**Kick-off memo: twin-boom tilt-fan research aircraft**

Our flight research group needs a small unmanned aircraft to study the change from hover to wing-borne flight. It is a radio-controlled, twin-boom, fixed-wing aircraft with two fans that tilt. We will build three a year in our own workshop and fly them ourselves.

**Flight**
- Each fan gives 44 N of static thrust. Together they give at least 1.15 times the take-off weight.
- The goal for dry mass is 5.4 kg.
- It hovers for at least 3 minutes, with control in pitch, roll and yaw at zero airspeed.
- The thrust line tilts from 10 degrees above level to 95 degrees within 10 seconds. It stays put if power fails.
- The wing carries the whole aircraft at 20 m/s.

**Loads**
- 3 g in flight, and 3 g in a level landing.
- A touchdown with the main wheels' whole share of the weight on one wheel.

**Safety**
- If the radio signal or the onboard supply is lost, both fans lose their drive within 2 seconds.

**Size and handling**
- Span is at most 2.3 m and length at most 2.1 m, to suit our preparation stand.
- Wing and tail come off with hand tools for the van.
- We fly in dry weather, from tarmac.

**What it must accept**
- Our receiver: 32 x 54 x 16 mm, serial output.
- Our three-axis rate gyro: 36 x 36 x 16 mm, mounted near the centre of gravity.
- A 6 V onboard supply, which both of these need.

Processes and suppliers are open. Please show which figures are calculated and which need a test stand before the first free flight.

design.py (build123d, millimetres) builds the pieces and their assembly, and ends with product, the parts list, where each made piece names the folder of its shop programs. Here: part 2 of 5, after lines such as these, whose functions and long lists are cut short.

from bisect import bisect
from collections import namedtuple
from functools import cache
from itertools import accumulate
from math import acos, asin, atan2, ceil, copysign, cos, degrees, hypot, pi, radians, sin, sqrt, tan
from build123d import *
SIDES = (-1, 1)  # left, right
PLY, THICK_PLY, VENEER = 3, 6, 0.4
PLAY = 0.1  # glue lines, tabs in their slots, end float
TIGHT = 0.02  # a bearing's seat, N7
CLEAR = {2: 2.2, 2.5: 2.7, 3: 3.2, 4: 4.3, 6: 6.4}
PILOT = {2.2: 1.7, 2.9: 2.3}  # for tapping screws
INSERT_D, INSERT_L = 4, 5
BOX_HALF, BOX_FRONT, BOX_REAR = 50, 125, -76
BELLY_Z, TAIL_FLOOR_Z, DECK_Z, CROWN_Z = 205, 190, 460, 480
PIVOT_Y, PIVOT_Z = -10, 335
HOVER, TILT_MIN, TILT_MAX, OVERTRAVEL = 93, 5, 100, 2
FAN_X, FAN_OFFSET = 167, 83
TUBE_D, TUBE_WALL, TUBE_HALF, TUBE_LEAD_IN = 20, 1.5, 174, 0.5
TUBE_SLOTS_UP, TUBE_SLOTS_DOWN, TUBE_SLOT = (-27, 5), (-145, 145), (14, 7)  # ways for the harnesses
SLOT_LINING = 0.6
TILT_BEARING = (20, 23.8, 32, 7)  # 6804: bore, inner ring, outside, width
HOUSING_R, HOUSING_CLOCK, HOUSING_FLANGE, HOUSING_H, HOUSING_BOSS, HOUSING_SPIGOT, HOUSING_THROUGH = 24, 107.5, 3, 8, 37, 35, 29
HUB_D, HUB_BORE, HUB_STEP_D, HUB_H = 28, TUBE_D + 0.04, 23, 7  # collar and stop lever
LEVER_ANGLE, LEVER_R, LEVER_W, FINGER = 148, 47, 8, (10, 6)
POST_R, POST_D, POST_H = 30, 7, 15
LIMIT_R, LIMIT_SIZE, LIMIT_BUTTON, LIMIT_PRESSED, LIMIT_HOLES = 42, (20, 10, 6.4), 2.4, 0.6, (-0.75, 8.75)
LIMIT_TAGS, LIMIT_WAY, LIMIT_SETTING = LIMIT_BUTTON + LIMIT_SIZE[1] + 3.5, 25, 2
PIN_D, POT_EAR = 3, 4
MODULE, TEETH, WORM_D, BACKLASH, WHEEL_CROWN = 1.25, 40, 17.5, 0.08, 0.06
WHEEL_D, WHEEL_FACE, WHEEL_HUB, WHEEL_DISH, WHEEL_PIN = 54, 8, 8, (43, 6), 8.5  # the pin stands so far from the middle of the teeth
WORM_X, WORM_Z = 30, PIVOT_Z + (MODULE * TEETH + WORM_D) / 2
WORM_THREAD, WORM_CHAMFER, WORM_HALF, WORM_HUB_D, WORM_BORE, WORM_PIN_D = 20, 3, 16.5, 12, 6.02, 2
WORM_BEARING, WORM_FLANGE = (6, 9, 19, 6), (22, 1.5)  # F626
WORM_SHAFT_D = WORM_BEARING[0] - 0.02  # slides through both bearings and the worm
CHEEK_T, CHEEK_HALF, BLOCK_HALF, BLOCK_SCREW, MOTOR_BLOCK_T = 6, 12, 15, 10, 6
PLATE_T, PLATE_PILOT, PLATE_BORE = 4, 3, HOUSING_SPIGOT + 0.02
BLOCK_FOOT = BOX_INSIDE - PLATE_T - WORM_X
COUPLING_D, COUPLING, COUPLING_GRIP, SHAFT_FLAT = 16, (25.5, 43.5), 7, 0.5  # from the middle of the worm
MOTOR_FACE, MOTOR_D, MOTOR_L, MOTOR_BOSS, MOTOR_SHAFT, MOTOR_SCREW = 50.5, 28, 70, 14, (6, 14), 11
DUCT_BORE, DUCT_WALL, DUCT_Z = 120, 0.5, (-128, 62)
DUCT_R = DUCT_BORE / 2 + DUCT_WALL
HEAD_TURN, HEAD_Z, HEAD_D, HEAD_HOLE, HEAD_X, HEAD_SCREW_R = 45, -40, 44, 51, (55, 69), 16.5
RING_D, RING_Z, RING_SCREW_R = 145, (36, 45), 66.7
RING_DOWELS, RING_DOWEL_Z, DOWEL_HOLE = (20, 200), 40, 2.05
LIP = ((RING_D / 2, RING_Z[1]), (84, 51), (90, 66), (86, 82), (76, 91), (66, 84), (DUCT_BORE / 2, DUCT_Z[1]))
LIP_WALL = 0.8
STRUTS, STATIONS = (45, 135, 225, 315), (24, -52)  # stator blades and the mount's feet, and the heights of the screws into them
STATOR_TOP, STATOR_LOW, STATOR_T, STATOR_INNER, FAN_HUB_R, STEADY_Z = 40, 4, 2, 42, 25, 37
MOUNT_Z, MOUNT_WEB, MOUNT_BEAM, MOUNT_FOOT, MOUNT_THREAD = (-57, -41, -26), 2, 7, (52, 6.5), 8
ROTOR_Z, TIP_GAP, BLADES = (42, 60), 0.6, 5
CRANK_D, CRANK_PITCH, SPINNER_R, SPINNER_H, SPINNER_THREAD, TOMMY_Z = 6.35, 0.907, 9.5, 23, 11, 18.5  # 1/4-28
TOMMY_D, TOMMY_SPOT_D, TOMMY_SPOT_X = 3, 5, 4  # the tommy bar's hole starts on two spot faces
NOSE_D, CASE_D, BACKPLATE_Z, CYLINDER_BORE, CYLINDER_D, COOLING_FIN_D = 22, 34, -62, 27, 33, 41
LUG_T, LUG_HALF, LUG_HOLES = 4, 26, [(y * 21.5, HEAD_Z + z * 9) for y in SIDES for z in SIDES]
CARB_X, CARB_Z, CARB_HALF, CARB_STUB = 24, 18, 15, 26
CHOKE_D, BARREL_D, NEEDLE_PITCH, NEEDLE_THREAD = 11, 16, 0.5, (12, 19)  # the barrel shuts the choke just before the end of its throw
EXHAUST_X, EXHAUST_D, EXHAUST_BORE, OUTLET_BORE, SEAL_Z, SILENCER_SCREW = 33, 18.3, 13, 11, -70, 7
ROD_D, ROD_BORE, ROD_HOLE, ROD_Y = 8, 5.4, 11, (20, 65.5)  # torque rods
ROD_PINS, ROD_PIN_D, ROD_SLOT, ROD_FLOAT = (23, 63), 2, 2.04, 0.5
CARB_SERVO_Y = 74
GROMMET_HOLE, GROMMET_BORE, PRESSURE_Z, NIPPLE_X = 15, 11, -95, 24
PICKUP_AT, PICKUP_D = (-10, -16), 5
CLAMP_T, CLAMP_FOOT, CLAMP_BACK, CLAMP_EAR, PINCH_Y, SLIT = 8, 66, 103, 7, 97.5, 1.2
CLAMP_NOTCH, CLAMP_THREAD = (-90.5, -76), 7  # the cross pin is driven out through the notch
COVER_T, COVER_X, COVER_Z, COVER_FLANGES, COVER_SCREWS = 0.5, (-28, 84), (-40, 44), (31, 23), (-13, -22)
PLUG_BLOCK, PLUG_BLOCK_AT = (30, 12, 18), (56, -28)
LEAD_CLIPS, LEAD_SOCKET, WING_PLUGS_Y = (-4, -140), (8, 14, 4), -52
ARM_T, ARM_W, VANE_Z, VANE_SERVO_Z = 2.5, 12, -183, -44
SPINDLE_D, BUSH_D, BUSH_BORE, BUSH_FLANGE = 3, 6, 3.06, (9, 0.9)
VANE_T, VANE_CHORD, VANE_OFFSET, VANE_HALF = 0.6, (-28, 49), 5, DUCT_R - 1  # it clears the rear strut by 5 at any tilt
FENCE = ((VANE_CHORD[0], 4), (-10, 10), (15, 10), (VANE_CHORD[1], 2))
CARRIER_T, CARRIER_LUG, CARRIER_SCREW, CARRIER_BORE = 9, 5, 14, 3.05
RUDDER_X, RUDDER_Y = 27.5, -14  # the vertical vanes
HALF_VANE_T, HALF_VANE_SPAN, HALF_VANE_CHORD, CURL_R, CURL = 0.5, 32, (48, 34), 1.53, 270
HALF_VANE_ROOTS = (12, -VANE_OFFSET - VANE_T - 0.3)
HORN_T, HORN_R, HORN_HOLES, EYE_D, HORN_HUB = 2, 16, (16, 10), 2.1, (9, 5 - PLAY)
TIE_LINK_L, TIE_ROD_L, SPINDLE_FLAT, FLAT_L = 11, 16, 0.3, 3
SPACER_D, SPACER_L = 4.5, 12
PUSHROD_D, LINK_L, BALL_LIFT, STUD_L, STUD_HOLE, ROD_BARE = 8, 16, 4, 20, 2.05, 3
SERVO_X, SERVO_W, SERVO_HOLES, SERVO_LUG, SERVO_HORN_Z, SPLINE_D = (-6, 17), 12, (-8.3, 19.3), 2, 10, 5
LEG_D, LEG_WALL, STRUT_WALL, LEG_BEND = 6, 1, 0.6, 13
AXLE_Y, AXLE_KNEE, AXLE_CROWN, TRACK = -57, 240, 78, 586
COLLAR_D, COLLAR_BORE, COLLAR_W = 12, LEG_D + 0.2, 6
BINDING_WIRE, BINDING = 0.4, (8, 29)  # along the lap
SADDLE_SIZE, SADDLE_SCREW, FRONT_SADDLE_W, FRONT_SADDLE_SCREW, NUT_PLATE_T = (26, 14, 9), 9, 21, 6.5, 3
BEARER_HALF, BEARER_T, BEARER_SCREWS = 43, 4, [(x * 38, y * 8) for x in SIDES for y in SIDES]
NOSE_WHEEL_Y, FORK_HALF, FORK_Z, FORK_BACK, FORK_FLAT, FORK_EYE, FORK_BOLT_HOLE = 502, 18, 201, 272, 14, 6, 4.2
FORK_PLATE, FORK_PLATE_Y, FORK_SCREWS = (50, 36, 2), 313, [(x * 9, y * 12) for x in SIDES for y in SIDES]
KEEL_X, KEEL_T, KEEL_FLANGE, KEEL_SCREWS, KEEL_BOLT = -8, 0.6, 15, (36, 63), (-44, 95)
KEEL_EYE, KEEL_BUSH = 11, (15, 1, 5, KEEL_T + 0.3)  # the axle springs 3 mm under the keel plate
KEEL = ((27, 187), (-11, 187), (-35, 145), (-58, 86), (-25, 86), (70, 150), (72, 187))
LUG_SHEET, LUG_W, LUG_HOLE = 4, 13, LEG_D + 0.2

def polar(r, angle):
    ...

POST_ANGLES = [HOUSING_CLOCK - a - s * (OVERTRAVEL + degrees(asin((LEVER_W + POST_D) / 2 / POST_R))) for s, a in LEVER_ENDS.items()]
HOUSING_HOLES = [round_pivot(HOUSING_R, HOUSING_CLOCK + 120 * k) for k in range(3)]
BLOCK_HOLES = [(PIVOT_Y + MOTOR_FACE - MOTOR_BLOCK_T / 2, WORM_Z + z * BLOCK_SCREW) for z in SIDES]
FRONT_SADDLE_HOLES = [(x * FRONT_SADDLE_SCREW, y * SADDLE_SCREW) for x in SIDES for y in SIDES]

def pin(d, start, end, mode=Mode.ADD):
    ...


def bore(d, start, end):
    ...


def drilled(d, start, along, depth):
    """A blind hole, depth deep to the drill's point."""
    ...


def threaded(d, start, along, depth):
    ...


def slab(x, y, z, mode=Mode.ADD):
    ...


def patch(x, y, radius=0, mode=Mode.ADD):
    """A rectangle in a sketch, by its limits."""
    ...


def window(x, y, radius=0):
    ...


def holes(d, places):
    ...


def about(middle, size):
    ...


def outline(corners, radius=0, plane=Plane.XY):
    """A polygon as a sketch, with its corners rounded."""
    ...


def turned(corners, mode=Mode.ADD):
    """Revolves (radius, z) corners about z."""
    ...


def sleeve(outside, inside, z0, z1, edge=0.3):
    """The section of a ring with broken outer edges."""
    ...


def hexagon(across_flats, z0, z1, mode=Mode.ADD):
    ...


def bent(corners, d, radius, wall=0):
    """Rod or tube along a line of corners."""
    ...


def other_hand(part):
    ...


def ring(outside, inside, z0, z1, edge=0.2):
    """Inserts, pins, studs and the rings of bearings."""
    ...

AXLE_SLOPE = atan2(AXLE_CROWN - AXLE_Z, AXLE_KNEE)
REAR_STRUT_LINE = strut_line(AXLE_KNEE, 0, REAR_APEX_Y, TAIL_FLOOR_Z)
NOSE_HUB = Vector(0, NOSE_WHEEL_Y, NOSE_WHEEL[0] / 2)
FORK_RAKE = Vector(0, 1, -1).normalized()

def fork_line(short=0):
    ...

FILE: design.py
def make_rear_strut():
    return bent(REAR_STRUT_LINE, LEG_D, LEG_BEND, STRUT_WALL)


def make_binding():
    """Wire, wound close round a strut's foot and the axle, which lie side by side in x."""
    with BuildPart() as binding:
        with BuildSketch(Plane.XY.offset(BINDING[0])):
            SlotCenterToCenter(LEG_D + 0.02, LEG_D + 2 * BINDING_WIRE)
            SlotCenterToCenter(LEG_D + 0.02, LEG_D, mode=Mode.SUBTRACT)
        extrude(amount=BINDING[1] - BINDING[0])
    return binding.part


def make_nose_fork():
    blend, wide = 1.2 * LEG_D, pi * (LEG_D - LEG_WALL) / 2 + LEG_WALL
    with BuildPart() as fork:
        add(bent(fork_line(FORK_FLAT + blend), LEG_D, LEG_BEND, LEG_WALL))
        for s in SIDES:  # the ends are pressed flat, and drilled for the wheel's bolt
            hub = NOSE_HUB + Vector(s * FORK_HALF, 0, 0)
            flat = Plane(hub + FORK_RAKE * (FORK_EYE - FORK_FLAT), (1, 0, 0), FORK_RAKE)
            with BuildSketch(flat.offset(-blend)):
                Circle(LEG_D / 2)
            with BuildSketch(flat) as pressed:
                SlotOverall(wide, 2 * LEG_WALL, rotation=90)
            loft()
            extrude(pressed.sketch, FORK_FLAT, dir=FORK_RAKE)
            bore(FORK_BOLT_HOLE, hub - Vector(3, 0, 0), hub + Vector(3, 0, 0))
    return fork.part


def make_fork_plate():
    with BuildPart() as plate:
        with BuildSketch():
            RectangleRounded(*FORK_PLATE[:2], 4)
            holes(CLEAR[3], FORK_SCREWS)
        extrude(amount=FORK_PLATE[2])
    return plate.part


def make_nose_sleeve():
    return ring(LEG_D, FORK_BOLT_HOLE, LEG_WALL - FORK_HALF, FORK_HALF - LEG_WALL)


def saddle(width, screws):
    """Its groove is shallower than the tube, so that the screws squeeze it. The tube runs along z."""
    length, _, high = SADDLE_SIZE
    with BuildPart() as block:
        with BuildSketch():
            patch(about(0, length), (0.3, high), 1)
            window(about(0, LEG_D), (0, LEG_D / 2))
            holes(LEG_D, [(0, LEG_D / 2)])
        extrude(amount=width / 2, both=True)
        for z, x in screws:
            bore(CLEAR[3], (x, 0, z), (x, high, z))
    return block.part


REAR_SADDLE_HOLES = [(0, s * SADDLE_SCREW) for s in SIDES]


def make_saddle():
    return saddle(SADDLE_SIZE[1], REAR_SADDLE_HOLES)


def make_front_saddle():
    return saddle(FRONT_SADDLE_W, FRONT_SADDLE_HOLES)


def make_gear_bearer():
    """The front struts are clamped to it; it spreads the 15 N m of a landing on one wheel to 200 N at each rail of the floor."""
    with BuildPart() as bearer:
        with BuildSketch():
            RectangleRounded(2 * BEARER_HALF, SADDLE_SIZE[0], 3)
            for s in SIDES:
                window((s * 15, s * 33), (-6, 6), 4)
            holes(3, [*BEARER_SCREWS, *FRONT_SADDLE_HOLES])
        extrude(amount=BEARER_T)
    return bearer.part


def make_nut_plate():
    """Backs the rear saddle on the tail floor."""
    with BuildPart() as plate:
        with BuildSketch():
            RectangleRounded(SADDLE_SIZE[1], SADDLE_SIZE[0], 3)
            holes(3, REAR_SADDLE_HOLES)
        extrude(amount=NUT_PLATE_T)
    return plate.part


def make_keel_plate():
    top, foot = BELLY_Z, KEEL[0][1]
    with BuildPart() as keel:
        with BuildSketch(Plane.YZ.offset(KEEL_X)):
            add(outline(KEEL))
            holes(KEEL_EYE, [KEEL_BOLT])
        extrude(amount=KEEL_T)
        with BuildSketch(Plane.XZ.offset(-KEEL[0][0])) as angle:
            patch((KEEL_X, KEEL_X + KEEL_FLANGE), (foot, top))
            window((KEEL_X + KEEL_T, KEEL_X + KEEL_FLANGE), (foot, top - KEEL_T))
            for inset, radius in ((0, 2 * KEEL_T), (KEEL_T, KEEL_T)):
                fillet(angle.vertices().sort_by_distance((KEEL_X + inset, top - inset, 0))[0], radius)
        extrude(amount=KEEL[0][0] - KEEL[-1][0])
        for y in KEEL_SCREWS:
            bore(CLEAR[3], (0, y, top - 2), (0, y, top))
    return keel.part


LUG_EYE = Vector(AXLE_Y, AXLE_CROWN + (KEEL_X - LUG_SHEET / 2) * tan(AXLE_SLOPE), LUG_SHEET / 2)
LUG_SLANT = Vector(0, sin(AXLE_SLOPE), cos(AXLE_SLOPE))


def make_keel_lug():
    """Soldered on the axle. Drawn in y and z."""
    eye, bolt = Vector(LUG_EYE.X, LUG_EYE.Y), Vector(KEEL_BOLT)
    with BuildPart() as lug:
        with BuildSketch():
            SlotCenterPoint((eye + bolt) / 2, bolt, LUG_W)
            holes(CLEAR[3], [KEEL_BOLT])
        extrude(amount=LUG_SHEET)
        bore(LUG_HOLE, LUG_EYE - LUG_SLANT * LUG_SHEET, LUG_EYE + LUG_SLANT * LUG_SHEET)
    return lug.part


def make_keel_bush():
    """Longer than the keel plate is thick, so that the plate is guided and not clamped."""
    flange, thick, shank_d, length = KEEL_BUSH
    with BuildPart() as bush:
        turned([(CLEAR[3] / 2, 0), (shank_d / 2, 0), (shank_d / 2, length), (flange / 2, length), (flange / 2, length + thick), (CLEAR[3] / 2, length + thick)])
    return bush.part


@cache
def tyre(size):
    d, width, _ = size
    with BuildPart() as part:
        with BuildSketch(Plane.XZ) as section:
            patch((0.24 * d, d / 2), about(0, width))
            fillet(section.vertices().group_by(Axis.X)[-1], width / 2 - 1)
            fillet(section.vertices().group_by(Axis.X)[0], 5)
        revolve(axis=Axis.Z)
    return part.part


@cache
def wheel_hub(size):
    d, width, hub = size
    rim, half = 0.24 * d, [(LEG_D / 2 + PLAY, hub / 2), (6, hub / 2), (6.5, 4)]
    half += [(rim - 3, 4), (rim - 2, width / 2 - 3), (rim, width / 2 - 3)]
    with BuildPart() as part:
        turned(half + [(r, -z) for r, z in half[::-1]])
        with PolarLocations(rim / 2 + 2, 6):
            Box(rim - 6, 1.5, width - 9)
    return part.part


def make_wheel_collar():
    with BuildPart() as collar:
        turned(sleeve(COLLAR_D, COLLAR_BORE, -COLLAR_W / 2, COLLAR_W / 2))
        bore(3, (0, 0, 0), (COLLAR_D, 0, 0))
    return collar.part


# ---------------------------------------------------------------- tilt drive but for the left housing and its lever
TUBE_PINS = (-FAN_X, WORM_X - WHEEL_PIN, FAN_X, -BOX_HALF - HOUSING_H - 1 - HUB_H / 2)
LEVER_PIN = [(*polar(s * HUB_D / 2, LEVER_ANGLE - HOVER), 1 + HUB_H / 2) for s in SIDES]


def make_cross_tube():
    with BuildPart() as tube:
        pin(TUBE_D, (-TUBE_HALF, 0, 0), (TUBE_HALF, 0, 0))
        chamfer(tube.edges().filter_by(GeomType.CIRCLE), TUBE_LEAD_IN)
        bore(TUBE_D - 2 * TUBE_WALL, (-TUBE_HALF, 0, 0), (TUBE_HALF, 0, 0))
        for places, sense in ((TUBE_SLOTS_UP, 1), (TUBE_SLOTS_DOWN, -1)):
            with BuildSketch():
                with Locations(*((x, 0) for x in places)):
                    SlotOverall(*TUBE_SLOT)
            extrude(amount=sense * TUBE_D, mode=Mode.SUBTRACT)
        for x in TUBE_PINS:
            bore(PIN_D, (x, 0, -TUBE_D), (x, 0, TUBE_D))
    return tube.part


def make_slot_grommet():
    """Lines a slot of the cross tube, whose axis is x."""
    length, width = TUBE_SLOT
    outer, inner = TUBE_D / 2, TUBE_D / 2 - TUBE_WALL
    with BuildPart() as grommet:
        pin(2 * (outer + SLOT_LINING), (-length, 0, 0), (length, 0, 0))
        bore(2 * (inner - SLOT_LINING), (-length, 0, 0), (length, 0, 0))
        for grow, mode in ((2, Mode.INTERSECT), (-2 * SLOT_LINING, Mode.SUBTRACT)):
            with BuildSketch():
                SlotOverall(length + grow, width + grow)
            extrude(amount=TUBE_D, mode=mode)
        add(make_cross_tube().moved(Pos(-TUBE_SLOTS_UP[0], 0, 0)), mode=Mode.SUBTRACT)
    return grommet.part


def housing(posts, spigot):
    seat, width = TILT_BEARING[2] - TIGHT, TILT_BEARING[3]  # for a 6804
    with BuildSketch() as boss:
        Circle(HOUSING_BOSS / 2)
        for angle in posts:
            SlotCenterPoint(polar(POST_R / 2, angle), polar(POST_R, angle), POST_D + 1)
    with BuildSketch() as flange:
        add(outline([polar(HOUSING_R + 11, 120 * k) for k in range(3)], 5.5))
        add(boss.sketch)
    with BuildPart() as part:
        for plan, high in ((flange.sketch, HOUSING_FLANGE), (boss.sketch, HOUSING_H)):
            extrude(offset(offset(plan, 3.2), -3.2) if posts else plan, high, dir=(0, 0, 1))
        for angle in posts:
            pin(POST_D, (*polar(POST_R, angle), 0), (*polar(POST_R, angle), POST_H))
        with PolarLocations(HOUSING_R, 3):
            bore(CLEAR[3], (0, 0, 0), (0, 0, HOUSING_FLANGE))
        pin(HOUSING_SPIGOT, (0, 0, -spigot), (0, 0, 0))
        floor = HOUSING_H - width
        turned([(0, -spigot), (HOUSING_THROUGH / 2, -spigot), (HOUSING_THROUGH / 2, floor), (seat / 2, floor), (seat / 2, HOUSING_H - 0.4),
                (seat / 2 + 0.4, HOUSING_H), (0, HOUSING_H)], Mode.SUBTRACT)
    return part.part


def make_bearing_housing():
    """Its spigot passes the side frame and pilots in the drive plate."""
    return housing((), PLY + PLATE_PILOT)


def make_stop_housing():
    """The left housing; its two posts stop the lever."""
    return housing(POST_ANGLES, PLY)


def make_tube_collar():
    """Its step bears on the bearing's inner ring only."""
    with BuildPart() as collar:
        turned([(HUB_BORE / 2, 0), (HUB_STEP_D / 2, 0), (HUB_STEP_D / 2, 1), *sleeve(HUB_D, HUB_BORE, 1, 1 + HUB_H)[1:]])
        bore(3, (0, 0, 1 + HUB_H / 2), (-HUB_D, 0, 1 + HUB_H / 2))
    return collar.part


def make_stop_lever():
    with BuildPart() as lever:
        with BuildSketch(Plane.XY.offset(1)) as plan:
            Circle(HUB_D / 2)
            patch((0, LEVER_R), about(0, LEVER_W), 1.5)
            fillet(plan.vertices().filter_by(lambda v: 10 < v.X < HUB_D / 2 - 0.1), 6)
        extrude(amount=HUB_H)
        pin(HUB_STEP_D, (0, 0, 0), (0, 0, 1))
        with BuildSketch(Plane.XY.offset(1)):  # the finger that works the limit switches
            patch((LEVER_R - FINGER[0], LEVER_R), about(0, LEVER_W), 1.5)
        extrude(amount=-1 - FINGER[1])
        bore(HUB_BORE, (0, 0, 0), (0, 0, 1 + HUB_H))
        bore(PIN_D, *LEVER_PIN)
    return lever.part


def make_limit_switch():
    """The top of its button is the origin."""
    length, high, thick = LIMIT_SIZE
    with BuildPart() as switch:
        with BuildSketch():
            patch((-6, length - 6), (LIMIT_BUTTON, LIMIT_BUTTON + high))
            holes(2.4, [(x, LIMIT_BUTTON + 7.5) for x in LIMIT_HOLES])
        extrude(amount=thick / 2, both=True)
        bore(2.6, (0, LIMIT_BUTTON, 0), (0, 2 * LIMIT_BUTTON + 3, 0))
        for x in (-4, 4, 12):
            slab(about(x, 0.5), (LIMIT_BUTTON + high, LIMIT_TAGS), (-1, 1))
    return switch.part


def make_limit_button():
    with BuildPart() as button:
        pin(2.5, (0, 0, 0), (0, LIMIT_BUTTON + 3, 0))
    return button.part


def make_potentiometer():
    with BuildPart() as case:
        with BuildSketch():
            add(outline([polar(HOUSING_R + 9, 120 * k) for k in range(3)], 4.5))
            holes(CLEAR[3], [polar(HOUSING_R, 120 * k) for k in range(3)])
        extrude(amount=POT_EAR)
        pin(40, (0, 0, 0), (0, 0, 7))
        slab((-25, -18), (-4.5, 4.5), (1, 7))
        bore(26.2, (0, 0, 0), (0, 0, 7))
    return case.part


def tooth_gap(z):
    """One gap of the worm wheel, so far from its middle plane, where the worm has drawn back; between the tooth on +x and the next."""
    pitch_r, shift = MODULE * TEETH / 2, WORM_D / 2 - sqrt((WORM_D / 2) ** 2 - z ** 2)
    base, root, tip = pitch_r * cos(radians(20)), pitch_r - 1.25 * MODULE + 0.85 * shift, WHEEL_D / 2 + 0.3
    involute = lambda r: tan(acos(base / r)) - acos(base / r)
    wide = (pi * MODULE + 2 * BACKLASH) / 4 - shift * (tan(radians(20)) - WHEEL_CROWN)
    half = lambda r: degrees(wide / pitch_r - involute(pitch_r) + involute(max(r, base)))
    middle = 180 / TEETH + degrees(WORM_LEAD * asin(z / (WORM_D / 2)) / (2 * pi) / pitch_r)
    radii = [root + (tip - root) * k / 5 for k in range(6)]
    flanks = [[(*polar(r, middle + s * half(r)), z) for r in radii] for s in SIDES]
    return Wire([Edge.make_spline([Vector(p) for p in flanks[0]]), Edge.make_line(flanks[0][-1], flanks[1][-1]),
                 Edge.make_spline([Vector(p) for p in flanks[1][::-1]]), Edge.make_line(flanks[1][0], flanks[0][0])])


def make_worm_wheel():
    """Throated, so that it meets the worm along a line; a stock wheel, bored and pinned to order."""
    tip, half, hole = WHEEL_D / 2, WHEEL_FACE / 2, TUBE_D / 2 + 0.01
    dish, web, back = WHEEL_DISH[0] / 2, half - WHEEL_DISH[1], -half - WHEEL_HUB
    gap = Solid.make_loft([tooth_gap(k * (half + 0.2) / 2) for k in range(-2, 3)])
    with BuildPart() as wheel:
        turned([(hole, back + 0.4), (hole + 0.4, back), (HUB_D / 2 - 0.3, back), (HUB_D / 2, back + 0.3), (HUB_D / 2, -half),
                (tip, -half), (tip, half), (dish, half), (dish, web), (hole, web)])
        Torus(WORM_Z - PIVOT_Z, WORM_D / 2 - MODULE, mode=Mode.SUBTRACT)
        with PolarLocations(0, TEETH):
            add(gap, mode=Mode.SUBTRACT)
        bore(PIN_D, (0, -HUB_D, -WHEEL_PIN), (0, HUB_D, -WHEEL_PIN))
    return wheel.part


WORM_LEAD, WORM_TIP, WORM_ROOT = pi * MODULE, WORM_D / 2 + MODULE, WORM_D / 2 - 1.25 * MODULE
WORM_GAP = WORM_LEAD / 2 + BACKLASH - 2.5 * MODULE * tan(radians(20))  # at the root
WORM_PIN_Z = WORM_THREAD / 2 + 3


def worm_blank():
    """Both ends of the thread are chamfered to below its root, so that it runs out without a feather edge."""
    end, shoulder = WORM_HALF - PLAY / 2, WORM_THREAD / 2
    half = [(WORM_BORE / 2, end), (4, end), (4, end - 0.5), (WORM_HUB_D / 2, end - 0.5), (WORM_HUB_D / 2, shoulder),
            (WORM_TIP - WORM_CHAMFER, shoulder), (WORM_TIP, shoulder - WORM_CHAMFER)]
    with BuildPart() as blank:
        turned(half + [(r, -z) for r, z in half[::-1]])
    return blank.part


def make_worm():
    """One right-hand start; a groove crosses +x at z = 0."""
    over = WORM_TIP + 0.2
    mouth = WORM_GAP / 2 + (over - WORM_ROOT) * tan(radians(20))
    with BuildPart() as groove:
        with BuildLine() as helix:
            Helix(WORM_LEAD, WORM_LEAD, WORM_D / 2)
        sweep(outline([(WORM_ROOT, -WORM_GAP / 2), (over, -mouth), (over, mouth), (WORM_ROOT, WORM_GAP / 2)], plane=Plane.XZ), helix.line, is_frenet=True)
    with BuildPart() as worm:
        add(worm_blank())
        for k in range(-3, 3):
            add(groove.part.moved(Pos(0, 0, k * WORM_LEAD)), mode=Mode.SUBTRACT)
        bore(WORM_PIN_D, (-WORM_HUB_D, 0, WORM_PIN_Z), (WORM_HUB_D, 0, WORM_PIN_Z))
    return worm.part


WORM_SHAFT = (-WORM_HALF - WORM_BEARING[3] - 1, COUPLING[0] + COUPLING_GRIP)
COUPLING_SCREWS = (COUPLING[0] + COUPLING_GRIP / 2, COUPLING[1] - COUPLING_GRIP / 2)
CHEEKS = [(PIVOT_Y + s * (WORM_HALF + WORM_FLANGE[1]), PIVOT_Y + s * (WORM_HALF + WORM_FLANGE[1] + CHEEK_T)) for s in SIDES]


def make_worm_shaft():
    """Pushed in by hand, bonded in its bearings and pinned to the worm; the coupling's screw bears on its flat."""
    r = WORM_SHAFT_D / 2
    with BuildPart() as shaft:
        turned(sleeve(2 * r, 0, *WORM_SHAFT, 0.4))
        bore(WORM_PIN_D, (-r, 0, WORM_PIN_Z), (r, 0, WORM_PIN_Z))
        slab((WORM_BEARING[0] / 2 - SHAFT_FLAT, r), (-r, r), (COUPLING[0] + 0.5, WORM_SHAFT[1]), Mode.SUBTRACT)
    return shaft.part


def make_coupling():
    """Oldham coupling, 0.5 of offset; its hubs and disc drawn as one"""
    with BuildPart() as coupling:
        turned(sleeve(COUPLING_D, WORM_BORE, *COUPLING))
        for z in COUPLING_SCREWS:
            bore(3, (0, 0, z), (COUPLING_D, 0, z))
    return coupling.part


def make_worm_outer_ring():
    """Its flange takes the worm's thrust into the cheek."""
    (_, inner, outside, width), (flange, thick) = WORM_BEARING, WORM_FLANGE
    with BuildPart() as part:
        turned([(inner / 2 + 0.1, 0), (flange / 2, 0), (flange / 2, thick), (outside / 2, thick), (outside / 2, width - 0.3), (outside / 2 - 0.3, width), (inner / 2 + 0.1, width)])
    return part.part


def make_motor_block():
    """Stands on the drive plate with its +x face."""
    with BuildPart() as block:
        with BuildSketch() as plan:
            patch((-10, BLOCK_FOOT), about(0, 2 * BLOCK_HALF))
            fillet(plan.vertices().group_by(Axis.X)[0], 9)
            holes(MOTOR_BOSS, [(0, 0)])  # centres the 28 mm gear motor
            holes(CLEAR[3], [(0, s * MOTOR_SCREW) for s in SIDES])
        extrude(amount=-MOTOR_BLOCK_T)
        for s in SIDES:
            threaded(3, (BLOCK_FOOT, s * BLOCK_SCREW, -MOTOR_BLOCK_T / 2), (-1, 0, 0), 7)
    return block.part


def make_drive_plate():
    """One piece holds the centre distance: the pilot of the wheel's bearing housing, and two cheeks that are reamed in line. Drawn in y and z."""
    back, front = CHEEKS[0][1] - 2, PIVOT_Y + MOTOR_FACE
    with BuildPart() as plate:
        with BuildSketch():
            add(outline([(back, WORM_Z + BLOCK_HALF), (back, PIVOT_Z - 24), (0, PIVOT_Z - 24), (19, PIVOT_Z - 10), (19, WORM_Z - 24), (front, WORM_Z - BLOCK_HALF),
                         (front, WORM_Z + BLOCK_HALF)], 5.5))
            holes(PLATE_BORE, [(PIVOT_Y, PIVOT_Z)])
            holes(3, HOUSING_HOLES)
            holes(CLEAR[3], BLOCK_HOLES)
        extrude(amount=PLATE_T)
        for cheek in CHEEKS:
            slab(cheek, about(WORM_Z, 2 * CHEEK_HALF), (-BLOCK_FOOT - CHEEK_HALF, 0))
        bore(WORM_BEARING[2] - TIGHT / 2, (back, WORM_Z, -BLOCK_FOOT), (front, WORM_Z, -BLOCK_FOOT))
    return plate.part


def make_tilt_motor():
    r, hole, boss, gearbox = MOTOR_D / 2, MOTOR_SHAFT[0] / 2 + 0.05, MOTOR_BOSS / 2 - 0.02, 31
    with BuildPart() as motor:
        turned([(hole, -2.5), (boss, -2.5), (boss, 0), (r, 0), (r, gearbox), (r - 0.3, gearbox), (r - 0.3, MOTOR_L - 2), (4, MOTOR_L - 2), (4, MOTOR_L), (0, MOTOR_L), (0, 6), (hole, 6)])
        for s in SIDES:
            bore(3, (0, s * MOTOR_SCREW, 0), (0, s * MOTOR_SCREW, 6))
            slab((-1, 1), about(s * 8, 0.5), (MOTOR_L - 2, MOTOR_L + 3))
    return motor.part


def make_motor_shaft():
    d, length = MOTOR_SHAFT
    with BuildPart() as shaft:
        pin(d - 0.02, (0, 0, -length), (0, 0, 5.9))
        slab((d / 2 - SHAFT_FLAT, d), (-d, d), (-length, -4), Mode.SUBTRACT)
    return shaft.part


# ---------------------------------------------------------------- servos and linkages
@cache
def make_servo():
    with BuildPart() as case:
        with BuildSketch(Plane.XY.offset(-18)):
            patch(SERVO_X, about(0, SERVO_W), 1)
        extrude(amount=22.5)
        with BuildSketch():
            patch((SERVO_HOLES[0] - 2.4, SERVO_HOLES[1] + 2.4), about(0, SERVO_W), 1)
            holes(2.3, [(x, 0) for x in SERVO_HOLES])
        extrude(amount=SERVO_LUG)
        pin(11, (0, 0, 4), (0, 0, 8))
        pin(5, (7, 0, 4), (7, 0, 7))
        bore(SPLINE_D + 0.1, (0, 0, 2), (0, 0, 8))
    return case.part


@cache
def make_servo_spline():
    with BuildPart() as spline:
        turned(sleeve(SPLINE_D, 0, 2.1, 13, 0.2))
        pin_hole(CARB_SERVO_Y - ROD_PINS[1])
    return spline.part


def pin_hole(z):
    """For the drive pin that a torque rod takes in its slot."""
    bore(ROD_PIN_D, (-SPLINE_D, 0, z), (SPLINE_D, 0, z))


def horn_plan(hub):
    with BuildSketch() as plan:
        slant = degrees(acos((hub / 2 - 2.8) / HORN_R))
        (ax, ay), (bx, by) = polar(hub / 2, slant), polar(2.8, slant)
        with BuildLine():
            Line((ax, -ay), (HORN_R + bx, -by))
            ThreePointArc((HORN_R + bx, -by), (HORN_R + 2.8, 0), (HORN_R + bx, by))
            Line((HORN_R + bx, by), (ax, ay))
            ThreePointArc((ax, ay), (-hub / 2, 0), (ax, -ay))
        make_face()
        holes(EYE_D, [(r, 0) for r in HORN_HOLES])
    return plan.sketch


@cache
def make_servo_arm():
    """The output with its arm, which points along x."""
    with BuildPart() as arm:
        pin(SPLINE_D, (0, 0, 2.1), (0, 0, SERVO_HORN_Z))
        extrude(horn_plan(7).moved(Pos(0, 0, SERVO_HORN_Z)), HORN_T / 2, both=True)
        pin(4, (0, 0, SERVO_HORN_Z), (0, 0, SERVO_HORN_Z + 2.2))
    return arm.part


def make_vane_lever():
    hub, high = HORN_HUB
    with BuildPart() as lever:
        extrude(horn_plan(hub).moved(Pos(0, 0, high - HORN_T / 2)), HORN_T / 2, both=True)
        pin(hub, (0, 0, 0), (0, 0, high))
        bore(SPINDLE_D, (0, 0, 0), (0, 0, high))
        bore(2.5, (0, 0, high / 2), (-hub, 0, high / 2))
    return lever.part

def make_servo_spacer():
    return ring(SPACER_D, CLEAR[2], 0, SPACER_L)


def make_ball_stud():
    with BuildPart() as stud:
        Sphere(2.4)
        pin(2.4, (0, 0, -2.5), (0, 0, 0))
        hexagon(4, -BALL_LIFT, -2.5)
        pin(2, (0, 0, -BALL_LIFT - 4.5), (0, 0, -BALL_LIFT))
    return stud.part


def ball_link(length):
    with BuildPart() as link:
        Cylinder(3.75, 3.2)
        slab((0, 6), (-2, 2), (-1.6, 1.6))
        pin(4.4, (5, 0, 0), (length, 0, 0))
        Sphere(2.44, mode=Mode.SUBTRACT)
        bore(2, (5, 0, 0), (length, 0, 0))
    return link.part


PUSHROD_L, STUD_DEPTH = VANE_SERVO_Z - VANE_Z - 2 * (LINK_L + ROD_BARE), 11


def make_vane_pushrod():
    with BuildPart() as rod:
        Cylinder(PUSHROD_D / 2, PUSHROD_L)
        for s in SIDES:
            drilled(STUD_HOLE, (0, 0, s * PUSHROD_L / 2), (0, 0, -s), STUD_DEPTH + 1)
    return rod.part


# ---------------------------------------------------------------- fan unit
def radial(angle, r, z):
    return (*polar(r, angle), z)


def make_duct():
    """Rolled sheet; the engine mount and the stator inside it, and the ring and the lip round the rotor, keep it round."""
    with BuildPart() as duct:
        with BuildSketch(Plane.XY.offset(DUCT_Z[0])):
            Circle(DUCT_R)
            Circle(DUCT_BORE / 2, mode=Mode.SUBTRACT)
        extrude(amount=DUCT_Z[1] - DUCT_Z[0])
        bore(HEAD_HOLE, (0, 0, HEAD_Z), (DUCT_BORE, 0, HEAD_Z))
        bore(GROMMET_HOLE, (0, 0, CARB_Z), (-DUCT_BORE, 0, CARB_Z))
        bore(ROD_HOLE, (CARB_X, -DUCT_BORE, CARB_Z), (CARB_X, DUCT_BORE, CARB_Z))
        for angle in STRUTS:
            for z in STATIONS:
                bore(CLEAR[3], (0, 0, z), radial(angle, DUCT_BORE, z))
        for angle in RING_DOWELS:
            bore(DOWEL_HOLE, (0, 0, RING_DOWEL_Z), radial(angle, DUCT_BORE, RING_DOWEL_Z))
    return duct.part


def make_inlet_lip():
    seat, foot = DUCT_R + PLAY, RING_Z[1]
    with BuildSketch(Plane.XZ) as skin:
        with BuildLine():
            curve = Spline(*LIP, tangents=(polar(1, 17), (0, -1)), tangent_scalars=(1, 1))
            Polyline(LIP[-1], (seat, DUCT_Z[1]), (seat, foot), LIP[0])
        make_face()
    with BuildSketch(Plane.XZ) as room:
        with BuildLine():
            inner = [(curve @ t) + (curve % t).rotate(Axis.Z, 90) * LIP_WALL for t in (0.03 + 0.88 * k / 24 for k in range(25))]
            Spline(*inner)
            Polyline(inner[-1], (seat + LIP_WALL, DUCT_Z[1] + 1), (seat + LIP_WALL, foot + 1.2), inner[0])
        make_face()
    with BuildPart() as lip:
        revolve(skin.sketch, Axis.Z)
        revolve(room.sketch, Axis.Z, mode=Mode.SUBTRACT)
        with PolarLocations(RING_SCREW_R, 4):
            pin(7, (0, 0, foot), (0, 0, foot + 11))
            bore(PILOT[2.9], (0, 0, foot), (0, 0, foot + 11))
        with PolarLocations(RING_SCREW_R, 4, 45):  # the powder runs out here
            bore(6, (0, 0, foot), (0, 0, foot + 3))
    return lip.part


def make_fan_ring():
    """The flange under the lip, with the seats of the throttle and mixture servos."""
    (z0, z1), inside, outside = RING_Z, DUCT_R + 0.05, RING_D / 2
    face, low = CARB_SERVO_Y - SERVO_LUG, CARB_Z + SERVO_HOLES[0] - 3.2
    with BuildPart() as part:
        turned([(inside, z0), (outside - 1, z0), (outside, z0 + 1), (outside, z1), (outside - 1.2, z1), (outside - 1.2, z0 + 1.5),
                (inside + 1.2, z0 + 1.5), (inside + 1.2, z1), (inside, z1)])
        for s in SIDES:
            with BuildSketch(Plane.XZ.offset(-s * face)):
                add(outline([(CARB_X + x, z) for x, z in ((-4, low), (4, low), (9.5, low + 4.5), (9.5, z1), (-9.5, z1), (-9.5, low + 4.5))]))
                window(about(CARB_X, SERVO_W + 0.5), (CARB_Z + SERVO_X[0] - 0.2, CARB_Z + SERVO_X[1] + 0.2))
            extrude(amount=s * 4)
            slab(about(CARB_X, 19), (s * 61, s * face), RING_Z)
            for x in SERVO_HOLES:
                ends = [(CARB_X, s * y, CARB_Z + x) for y in (face, face - 7.5)]
                pin(4.4, *ends)
                bore(PILOT[2.2], *ends)
        with PolarLocations(RING_SCREW_R, 4):
            pin(10, (0, 0, z0), (0, 0, z1))
            bore(CLEAR[3], (0, 0, z0), (0, 0, z1))
        for angle in RING_DOWELS:  # two dowels set its height and its angle on the duct
            pin(6, radial(angle, inside + 0.5, RING_DOWEL_Z), radial(angle, outside - 0.6, RING_DOWEL_Z))
            bore(DOWEL_HOLE, radial(angle, inside - 1, RING_DOWEL_Z), radial(angle, outside + 1, RING_DOWEL_Z))
    return part.part


def make_stator():
    """Four blades take out the swirl."""
    half, low, knee, reach = STATOR_T / 2, STATOR_LOW, STATIONS[0] - 2, DUCT_BORE / 2 - 0.05
    with BuildPart() as blade:
        with BuildSketch(Plane.YZ.offset(FAN_HUB_R - 2)):
            with BuildLine():
                Polyline((half, knee), (half, low + 6), (0.4, low), (-0.4, low), (-half, low + 6), (-half, knee))
                TangentArc((-half, knee), (-4.5, STATOR_TOP - 0.5), tangent=(0, 1))
                Line((-4.5, STATOR_TOP - 0.5), (-3.6, STATOR_TOP))
                TangentArc((half, knee), (-3.6, STATOR_TOP), tangent=(0, 1))
            make_face()
        extrude(amount=DUCT_BORE / 2, dir=(1, 0, 0))
        slab((0, STATOR_INNER), (-10, 10), (low, CARB_Z + 10), Mode.SUBTRACT)
        pin(8, (reach - 10, 0, STATIONS[0]), (reach + 1, 0, STATIONS[0]))
        bore(INSERT_D, (reach - 8, 0, STATIONS[0]), (reach + 30, 0, STATIONS[0]))
    with BuildPart() as stator:
        with PolarLocations(0, 4, STRUTS[0]):
            add(blade.part)
        pin(2 * reach, (0, 0, low), (0, 0, STATOR_TOP), Mode.INTERSECT)
        clear, groove, boss = NOSE_D / 2 + 0.7, NOSE_D / 2 + 1.6, NOSE_D / 2 + 3.5  # for a 22 x 2 O-ring
        turned([(clear, STATOR_TOP), (FAN_HUB_R, STATOR_TOP), (FAN_HUB_R, CARB_Z + 10), (FAN_HUB_R - 2.5, CARB_Z + 10), (FAN_HUB_R - 2.5, STATOR_TOP - 2.5),
                (boss, STATOR_TOP - 2.5), (boss, STEADY_Z - 3), (clear + 0.5, STEADY_Z - 3), (clear, STEADY_Z - 2.5), (clear, STEADY_Z - 1.35), (groove, STEADY_Z - 1.35),
                (groove, STEADY_Z + 1.35), (clear, STEADY_Z + 1.35)])
        bore(PICKUP_D + PLAY, (*PICKUP_AT, STATOR_TOP - 4), (*PICKUP_AT, STATOR_TOP))
    return stator.part


def make_engine_mount():
    """A cradle for the engine's lugs, on four legs that stand edge-on to the jet and are screwed to the duct, the nacelle clamp and the vane arms."""
    (low, legs, top), (knee, foot), cradle, reach = MOUNT_Z, MOUNT_FOOT, CASE_D / 2 + 0.5, DUCT_BORE / 2 - 0.03
    with BuildSketch() as beams:
        Circle(cradle + MOUNT_WEB)
        patch((-MOUNT_BEAM, 0), about(0, 2 * LUG_HALF + 1))
        window((0, DUCT_R), (-DUCT_R, DUCT_R))
        holes(2 * cradle, [(0, 0)])
    with BuildSketch() as spider:
        add(beams.sketch)
        for s in SIDES:
            add(outline([(0, s * LUG_HALF), (0, s * 31.5), (-2, s * 31.5), (-MOUNT_BEAM, s * 27.5), (-MOUNT_BEAM, s * LUG_HALF)]))
            for root, angle in (((-1.5, s * 30.2), s * STRUTS[0]), ((-5, s * 27), s * STRUTS[1])):
                SlotCenterPoint((Vector(root) + Vector(polar(knee, angle))) / 2, root, MOUNT_WEB)
                SlotCenterPoint(polar(reach, angle), polar(knee, angle), foot)
        Circle(reach, mode=Mode.INTERSECT)
    with BuildPart() as mount:
        for plan, high in ((spider.sketch, legs), (beams.sketch, top)):
            extrude(offset(offset(plan, 3.1), -3.1).moved(Pos(0, 0, low)), high - low, dir=(0, 0, 1))
        for y, z in LUG_HOLES:
            bore(3, (0, y, z), (-MOUNT_BEAM - 3, y, z))
        for angle in STRUTS:
            threaded(3, radial(angle, reach, STATIONS[1]), radial(angle, -1, 0), MOUNT_THREAD)
    return mount.part


HEAD_SCREWS = [polar(HEAD_SCREW_R, 60 * k + 30) for k in range(6)]
FUEL_NIPPLE = (9, CARB_HALF + 2, CARB_Z)


def make_engine():
    """Crankcase, cylinder and carburettor."""
    with BuildPart() as engine:
        turned([(0, BACKPLATE_Z), (CASE_D / 2, BACKPLATE_Z), (CASE_D / 2, HEAD_Z + 18), (13, HEAD_Z + 26), (NOSE_D / 2, 0), (NOSE_D / 2, STATOR_TOP),
                (5.05, STATOR_TOP), (5.05, HEAD_Z + 20), (0, HEAD_Z + 20)])
        pin(CYLINDER_D, (0, 0, HEAD_Z), (HEAD_X[0], 0, HEAD_Z))
        for k in range(6):
            pin(COOLING_FIN_D, (HEAD_X[0] - 4.5 * k - 2, 0, HEAD_Z), (HEAD_X[0] - 4.5 * k, 0, HEAD_Z))
        slab((0, LUG_T), (-LUG_HALF, LUG_HALF), about(HEAD_Z, 28))
        for y, z in LUG_HOLES:
            bore(CLEAR[3], (0, y, z), (LUG_T, y, z))
        for y, z in HEAD_SCREWS:
            pin(6, (HEAD_X[0] - 10, y, HEAD_Z + z), (HEAD_X[0], y, HEAD_Z + z))
            bore(2.5, (HEAD_X[0] - 8, y, HEAD_Z + z), (HEAD_X[0], y, HEAD_Z + z))
        for s in SIDES:
            bore(3, (0, s * SILENCER_SCREW, BACKPLATE_Z), (0, s * SILENCER_SCREW, BACKPLATE_Z + 7))
        with Locations((EXHAUST_X, 0, 0)):  # exhaust stub, with the groove for a 15 x 2 O-ring
            pin(EXHAUST_D, (0, 0, SEAL_Z + 1.35), (0, 0, HEAD_Z))
            pin(15, (0, 0, SEAL_Z - 1.35), (0, 0, SEAL_Z + 1.35))
            pin(EXHAUST_D, (0, 0, SEAL_Z - 4), (0, 0, SEAL_Z - 1.35))
            bore(EXHAUST_BORE, (0, 0, SEAL_Z - 4), (0, 0, HEAD_Z))
        bore(CYLINDER_BORE, (20, 0, HEAD_Z), (HEAD_X[0], 0, HEAD_Z))
        pin(14, (8, 0, CARB_Z), (CARB_X + 13, 0, CARB_Z))
        pin(BARREL_D + 3, (CARB_X, -CARB_HALF, CARB_Z), (CARB_X, CARB_HALF, CARB_Z))
        pin(10, (CARB_X, 0, CARB_Z), (CARB_X, CARB_HALF + 4, CARB_Z))
        pin(3, FUEL_NIPPLE, (CARB_X, *FUEL_NIPPLE[1:]))
        bore(CHOKE_D, (4, 0, CARB_Z), (CARB_X + 13, 0, CARB_Z))
        bore(BARREL_D + 0.04, (CARB_X, -CARB_HALF + 2, CARB_Z), (CARB_X, 7, CARB_Z))
        bore(SPLINE_D + 0.1, (CARB_X, -CARB_STUB, CARB_Z), (CARB_X, 0, CARB_Z))
        bore(SPLINE_D, (CARB_X, 0, CARB_Z), (CARB_X, CARB_STUB, CARB_Z))
    return engine.part


def make_crankshaft():
    top = ROTOR_Z[1] + SPINNER_THREAD - 2
    with BuildPart() as crank:
        turned([(0, HEAD_Z + 20.2), (5, HEAD_Z + 20.2), (5, STATOR_TOP + 0.2), (10.5, STATOR_TOP + 0.2), (10.5, ROTOR_Z[0]), (CRANK_D / 2, ROTOR_Z[0]),
                (CRANK_D / 2, top - 0.6), (CRANK_D / 2 - 0.6, top), (0, top)])
    return crank.part


def make_throttle_barrel():
    """Wide open. z points out of the carburettor."""
    with BuildPart() as barrel:
        turned([(0, -6.9), (BARREL_D / 2, -6.9), (BARREL_D / 2, CARB_HALF - 2.1), (SPLINE_D / 2, CARB_HALF - 2.1), (SPLINE_D / 2, CARB_STUB), (0, CARB_STUB)])
        bore(CHOKE_D, (0, -BARREL_D, 0), (0, BARREL_D, 0))
        pin_hole(ROD_PINS[0])
    return barrel.part


def make_mixture_needle():
    """Runs in a fine thread; its drive pin slides in the torque rod."""
    with BuildPart() as needle:
        turned([(0, 7.2), (0.5, 7.2), (SPLINE_D / 2, 11), (SPLINE_D / 2, CARB_STUB), (0, CARB_STUB)])
        pin_hole(ROD_PINS[0])
    return needle.part


def make_cylinder_head():
    high, r = HEAD_X[1] - HEAD_X[0], HEAD_D / 2
    with BuildPart() as head:
        fins = [p for z in (2.5, 6.5) for p in ((r, z), (r - 3, z), (r - 3, z + 2), (r, z + 2))]
        turned([(CRANK_D / 2, 0), (r, 0), *fins, (r, high - 1), (r - 1, high), (7.5, high), (6.5, 5.5), (CRANK_D / 2, 5.5)])
        with Locations(*HEAD_SCREWS):
            bore(CLEAR[2.5], (0, 0, 0), (0, 0, high))
            bore(5, (0, 0, 10), (0, 0, high))
    return head.part


def make_glow_plug():
    with BuildPart() as plug:
        pin(CRANK_D, (0, 0, -5.5), (0, 0, 0))  # 1/4-32
        hexagon(8, 0, 4)
        pin(2.4, (0, 0, 4), (0, 0, 10))
    return plug.part


def make_silencer():
    """An expansion can that slides over the exhaust stub; its foot is screwed to the backplate."""
    socket, outlet, exit_z = EXHAUST_D / 2 + 0.05, OUTLET_BORE / 2, DUCT_Z[0] + 1
    with BuildPart() as can:
        turned([(socket, BACKPLATE_Z), (12, BACKPLATE_Z), (12, -74), (16, -82), (16, -108), (outlet + 1, -119), (outlet + 1, exit_z), (outlet, exit_z), (outlet, -118.5),
                (15, -107.5), (15, -82.3), (socket, -76)])
        pin(3, (-15.5, 0, PRESSURE_Z), (-NIPPLE_X, 0, PRESSURE_Z))  # the tank's pressure is taken here
        bore(1.5, (0, 0, PRESSURE_Z), (-NIPPLE_X, 0, PRESSURE_Z))
        with BuildSketch(Plane.XY.offset(BACKPLATE_Z - 3)):
            patch((-EXHAUST_X - 5, -10), (-11, 11), 4)
            holes(CLEAR[3], [(-EXHAUST_X, s * SILENCER_SCREW) for s in SIDES])
        extrude(amount=3)
    return can.part


def make_rotor():
    z0, z1 = ROTOR_Z
    with BuildPart() as blade:
        for r, chord, angle in ((FAN_HUB_R - 4, 19, 46), (42, 25, 34), (DUCT_BORE / 2, 30, 27)):
            with BuildSketch(Plane.YZ.offset(r) * Pos(0, z0 + 8) * Rot(0, 0, angle)):
                with BuildLine():
                    ThreePointArc((-chord / 2, 0), (0, 2.4), (chord / 2, 0))
                    ThreePointArc((chord / 2, 0), (0, 0.4), (-chord / 2, 0))
                make_face()
        loft()
        pin(DUCT_BORE - 2 * TIP_GAP, (0, 0, z0 - 5), (0, 0, z1), Mode.INTERSECT)
    with BuildPart() as rotor:
        turned([(CRANK_D / 2 + 0.02, z0), (FAN_HUB_R, z0), (FAN_HUB_R, z1 - 4), (FAN_HUB_R - 3, z1 - 1), (SPINNER_R, z1), (CRANK_D / 2 + 0.02, z1)])
        with PolarLocations(0, BLADES):
            add(blade.part)
    return rotor.part


SPINNER_DRILL = (5.5, SPINNER_THREAD + 4.5)


def make_spinner_nut():
    with BuildPart() as spinner:
        with BuildSketch(Plane.XZ):
            with BuildLine():
                Polyline((2, SPINNER_H), (0, SPINNER_H), (0, 0), (SPINNER_R, 0), (SPINNER_R, 4))
                TangentArc((SPINNER_R, 4), (2, SPINNER_H), tangent=(0, 1))
            make_face()
        revolve(axis=Axis.Z)
        drilled(SPINNER_DRILL[0], (0, 0, 0), (0, 0, 1), SPINNER_DRILL[1])
        bore(CRANK_D, (0, 0, 0), (0, 0, SPINNER_THREAD))
        for s in SIDES:
            bore(TOMMY_SPOT_D, (s * TOMMY_SPOT_X, 0, TOMMY_Z), (s * SPINNER_R, 0, TOMMY_Z))
        bore(TOMMY_D, (-SPINNER_R, 0, TOMMY_Z), (SPINNER_R, 0, TOMMY_Z))
    return spinner.part


def make_torque_rod():
    """A loose sleeve with a slot over a cross pin at each end: it turns the carburettor's shaft, and lets it stand 1 off the servo's or slide 0.5."""
    with BuildPart() as rod:
        turned(sleeve(ROD_D, ROD_BORE, *ROD_Y))
        with BuildSketch(Plane.YZ):
            for z, s in zip(ROD_PINS, SIDES):
                SlotCenterPoint((0, z + s * 5), (0, z - s * ROD_FLOAT), ROD_SLOT)
        extrude(amount=ROD_D, both=True, mode=Mode.SUBTRACT)
    return rod.part


def make_grommet():
    r, hole, gap = GROMMET_BORE / 2, GROMMET_HOLE / 2, DUCT_WALL / 2 + 0.25
    with BuildPart() as grommet:
        turned([(r, -2.5), (hole + 1, -2.5), (hole + 1, -gap), (hole, -gap), (hole, gap), (hole + 1, gap), (hole + 1, 2.5), (r, 2.5)])
    return grommet.part


def make_nacelle_clamp():
    """Split, and pinned to the cross tube; its foot fits the duct. Drawn in the nacelle's y and z."""
    top, low, shoulder = STATIONS[0] + 6, STATIONS[1] - 6, HUB_D / 2
    notch = [(y, -shoulder) for y in CLAMP_NOTCH]
    with BuildPart() as clamp:
        with BuildSketch() as plan:
            add(outline([(1 - DUCT_R, low), (1 - DUCT_R, top), (-CLAMP_FOOT, top), (-CLAMP_FOOT, shoulder), (-FAN_OFFSET - 5, shoulder), (-FAN_OFFSET - 10, CLAMP_EAR),
                         (-CLAMP_BACK, CLAMP_EAR), (-CLAMP_BACK, -27), (CLAMP_NOTCH[0], -27), *notch, (-CLAMP_FOOT, STATIONS[1] + 8), (-CLAMP_FOOT, low)]))
            for corner in ((-CLAMP_FOOT, shoulder), (-FAN_OFFSET - 10, CLAMP_EAR), *notch, (-CLAMP_FOOT, STATIONS[1] + 8)):
                fillet(plan.vertices().sort_by_distance((*corner, 0))[0], 3.2)
            holes(TUBE_D, [(-FAN_OFFSET, 0)])
            window((-CLAMP_BACK, -FAN_OFFSET), about(0, SLIT))
        extrude(amount=CLAMP_T / 2, both=True)
        bore(2 * DUCT_R, (0, low, 0), (0, top, 0))
        for z in STATIONS:
            bore(CLEAR[3], (0, z, 0), (-CLAMP_FOOT, z, 0))
        bore(CLEAR[3], (-PINCH_Y, 0, 0), (-PINCH_Y, CLAMP_EAR, 0))
        threaded(3, (-PINCH_Y, -SLIT / 2, 0), (0, -1, 0), CLAMP_THREAD)
        bore(PIN_D, (-FAN_OFFSET, shoulder, 0), (-FAN_OFFSET, -shoulder, 0))
        for z in COVER_SCREWS:
            threaded(2.5, (-CLAMP_BACK, z, 0), (1, 0, 0), CLAMP_THREAD)
    return clamp.part


def channel(x, z, thick, depth):
    """The section of a sheet with two flanges that stand up from z, bent to one thickness inside."""
    with BuildSketch() as section:
        for inset, mode in ((0, Mode.ADD), (thick, Mode.SUBTRACT)):
            patch((x[0] + inset, x[1] - inset), (z + inset, z + 2 * depth + 10), 2 * thick - inset, mode)
        window(x, (z + depth, z + 3 * depth + 10))
    return section.sketch


def make_left_box_cover():
    """Closes the cross-box between duct and pod. Its inner face lies on the clamp; y is up, z forward."""
    with BuildPart() as cover:
        with BuildSketch(Plane.YZ.offset(-COVER_X[1])):
            add(channel(COVER_Z, -COVER_T, COVER_T, COVER_FLANGES[0]))
        extrude(amount=COVER_X[1] - COVER_X[0])
        slab((-100, 100), (0, 100), (COVER_FLANGES[1] - COVER_T, 50), Mode.SUBTRACT)
        slab(about(0, CLAMP_T + 2), (-100, 0), (10, 50), Mode.SUBTRACT)
        for y in COVER_SCREWS:
            bore(CLEAR[2.5], (0, y, -COVER_T), (0, y, 0))
    return cover.part


def make_right_box_cover():
    return other_hand(make_left_box_cover())


def plug_block(count, length):
    """A row of an odd number of sockets, drawn with their plugs."""
    with BuildPart() as block:
        slab(about(0, PLUG_BLOCK[0]), about(0, PLUG_BLOCK[2]), (0, PLUG_BLOCK[1] - 4))
        for k in range(count):
            slab(about(5.5 * (k - count // 2), 2.6), about(0, length), (0, PLUG_BLOCK[1]))
    return block.part


def make_plug_block():
    return plug_block(5, 8)


def make_wing_plug_block():
    """Left aileron, elevator and right aileron; each has a fourth way, which is filled in a different place."""
    return plug_block(3, 10.2)


def make_lead_clip():
    """Stuck on with its base; the leads run through it along y."""
    with BuildPart() as clip:
        with BuildSketch(Plane.XZ):
            patch(about(0, ARM_W), (0, 6), 1)
            window(about(0, ARM_W - 2), (1, 5), 0.5)
        extrude(amount=4, both=True)
    return clip.part


def make_lead_socket():
    """A servo plug in its socket, along y."""
    with BuildPart() as socket:
        slab(about(0, LEAD_SOCKET[0]), about(0, LEAD_SOCKET[1]), (0, LEAD_SOCKET[2]))
        chamfer(socket.edges().filter_by(Axis.Y).group_by(Axis.Z)[-1], 0.8)
    return socket.part


# ---------------------------------------------------------------- vanes
def make_vane_arm():
    """x runs up the duct."""
    with BuildPart() as arm:
        with BuildSketch():
            SlotCenterPoint(((VANE_Z + STATIONS[0]) / 2 - 1, 0), (STATIONS[0] - 2, 0), ARM_W)
            holes(CLEAR[3], [(z, 0) for z in STATIONS])
            holes(2, [(VANE_SERVO_Z - x, 0) for x in SERVO_HOLES])
            holes(BUSH_D, [(VANE_Z, 0)])
        extrude(amount=ARM_T)
    return arm.part


def make_vane_bush():
    flange, thick = BUSH_FLANGE
    with BuildPart() as bush:
        r, hole = BUSH_D / 2 + 0.02, BUSH_BORE / 2
        turned([(hole, -thick), (flange / 2, -thick), (flange / 2, 0), (r, 0), (r, ARM_T - 0.3), (r - 0.3, ARM_T), (hole, ARM_T)])
    return bush.part


VANE_HOLES = [(4, s * RUDDER_X) for s in SIDES] + [(CLEAR[2.5], s * CARRIER_SCREW) for s in SIDES]


def make_horizontal_vane():
    back = -VANE_OFFSET - VANE_T
    with BuildPart() as vane:
        with BuildSketch(Plane.XZ.offset(-VANE_CHORD[1])):
            add(channel((-VANE_HALF, VANE_HALF), back, VANE_T, 20))
        extrude(amount=VANE_CHORD[1] - VANE_CHORD[0])
        extrude(outline([(VANE_CHORD[0], back), *FENCE, (VANE_CHORD[1], back)], plane=Plane.YZ), DUCT_R, both=True, mode=Mode.INTERSECT)
        bore(SPINDLE_D + PLAY, (-DUCT_R, 0, 0), (DUCT_R, 0, 0))
        for d, x in VANE_HOLES:
            bore(d, (x, RUDDER_Y, back), (x, RUDDER_Y, 0))
    return vane.part


CARRIER_FACE, CARRIER_END = CARRIER_T - VANE_OFFSET, 5.5


def make_vane_carrier():
    """Holds the horizontal spindle, and is the bearing of the two vertical ones."""
    with BuildPart() as carrier:
        with BuildSketch(Plane.XY.offset(-VANE_OFFSET)) as plan:
            patch(about(0, 2 * (RUDDER_X + CARRIER_LUG)), (RUDDER_Y - CARRIER_LUG, CARRIER_END), 2)
            window(about(0, 2 * (RUDDER_X - CARRIER_LUG)), (RUDDER_Y + 4, 20), 4)
            holes(CARRIER_BORE, [(s * RUDDER_X, RUDDER_Y) for s in SIDES])
            holes(2.5, [(s * CARRIER_SCREW, RUDDER_Y) for s in SIDES])
            holes(2, [(x, RUDDER_Y) for x in SERVO_HOLES])
        extrude(amount=CARRIER_T)
        bore(SPINDLE_D, (-DUCT_R, 0, 0), (DUCT_R, 0, 0))
        for s in SIDES:
            bore(3, (s * RUDDER_X, 0, 0), (s * RUDDER_X, CARRIER_END, 0))
    return carrier.part


def make_half_vane():
    """Its leading edge is curled round the spindle, which runs along z."""
    outer = CURL_R + HALF_VANE_T
    with BuildPart() as vane:
        with BuildSketch():
            Circle(outer)
            Circle(CURL_R, mode=Mode.SUBTRACT)
            window((0, outer), (0, outer))
            patch((CURL_R, outer), (0, HALF_VANE_CHORD[0]))
        extrude(amount=HALF_VANE_SPAN)
        corner = [(HALF_VANE_CHORD[0], 0), (HALF_VANE_CHORD[0], HALF_VANE_SPAN), (HALF_VANE_CHORD[1], HALF_VANE_SPAN)]
        extrude(outline(corner, plane=Plane.YZ), 3, both=True, mode=Mode.SUBTRACT)
    return vane.part


SPINDLE_HALF = DUCT_R + ARM_T + 5
RUDDER_SPINDLE = (HALF_VANE_ROOTS[1] - HALF_VANE_SPAN, HALF_VANE_ROOTS[0] + HALF_VANE_SPAN)
SPINDLE_FLATS = [(s * z, angle) for z, angle in ((RUDDER_X, 90), (DUCT_R + ARM_T + PLAY + HORN_HUB[1] / 2, 180)) for s in SIDES]
RUDDER_FLATS = [(CARRIER_FACE + PLAY + HORN_HUB[1] / 2, 90)]


def spindle(z0, z1, flats):
    """flats, for the set screws: the place of each, and the angle that it faces."""
    with BuildPart() as rod:
        pin(SPINDLE_D, (0, 0, z0), (0, 0, z1))
        for z, angle in flats:
            with Locations(Rot(0, 0, angle)):
                slab((SPINDLE_D / 2 - SPINDLE_FLAT, SPINDLE_D), (-SPINDLE_D, SPINDLE_D), about(z, FLAT_L), Mode.SUBTRACT)
    return rod.part
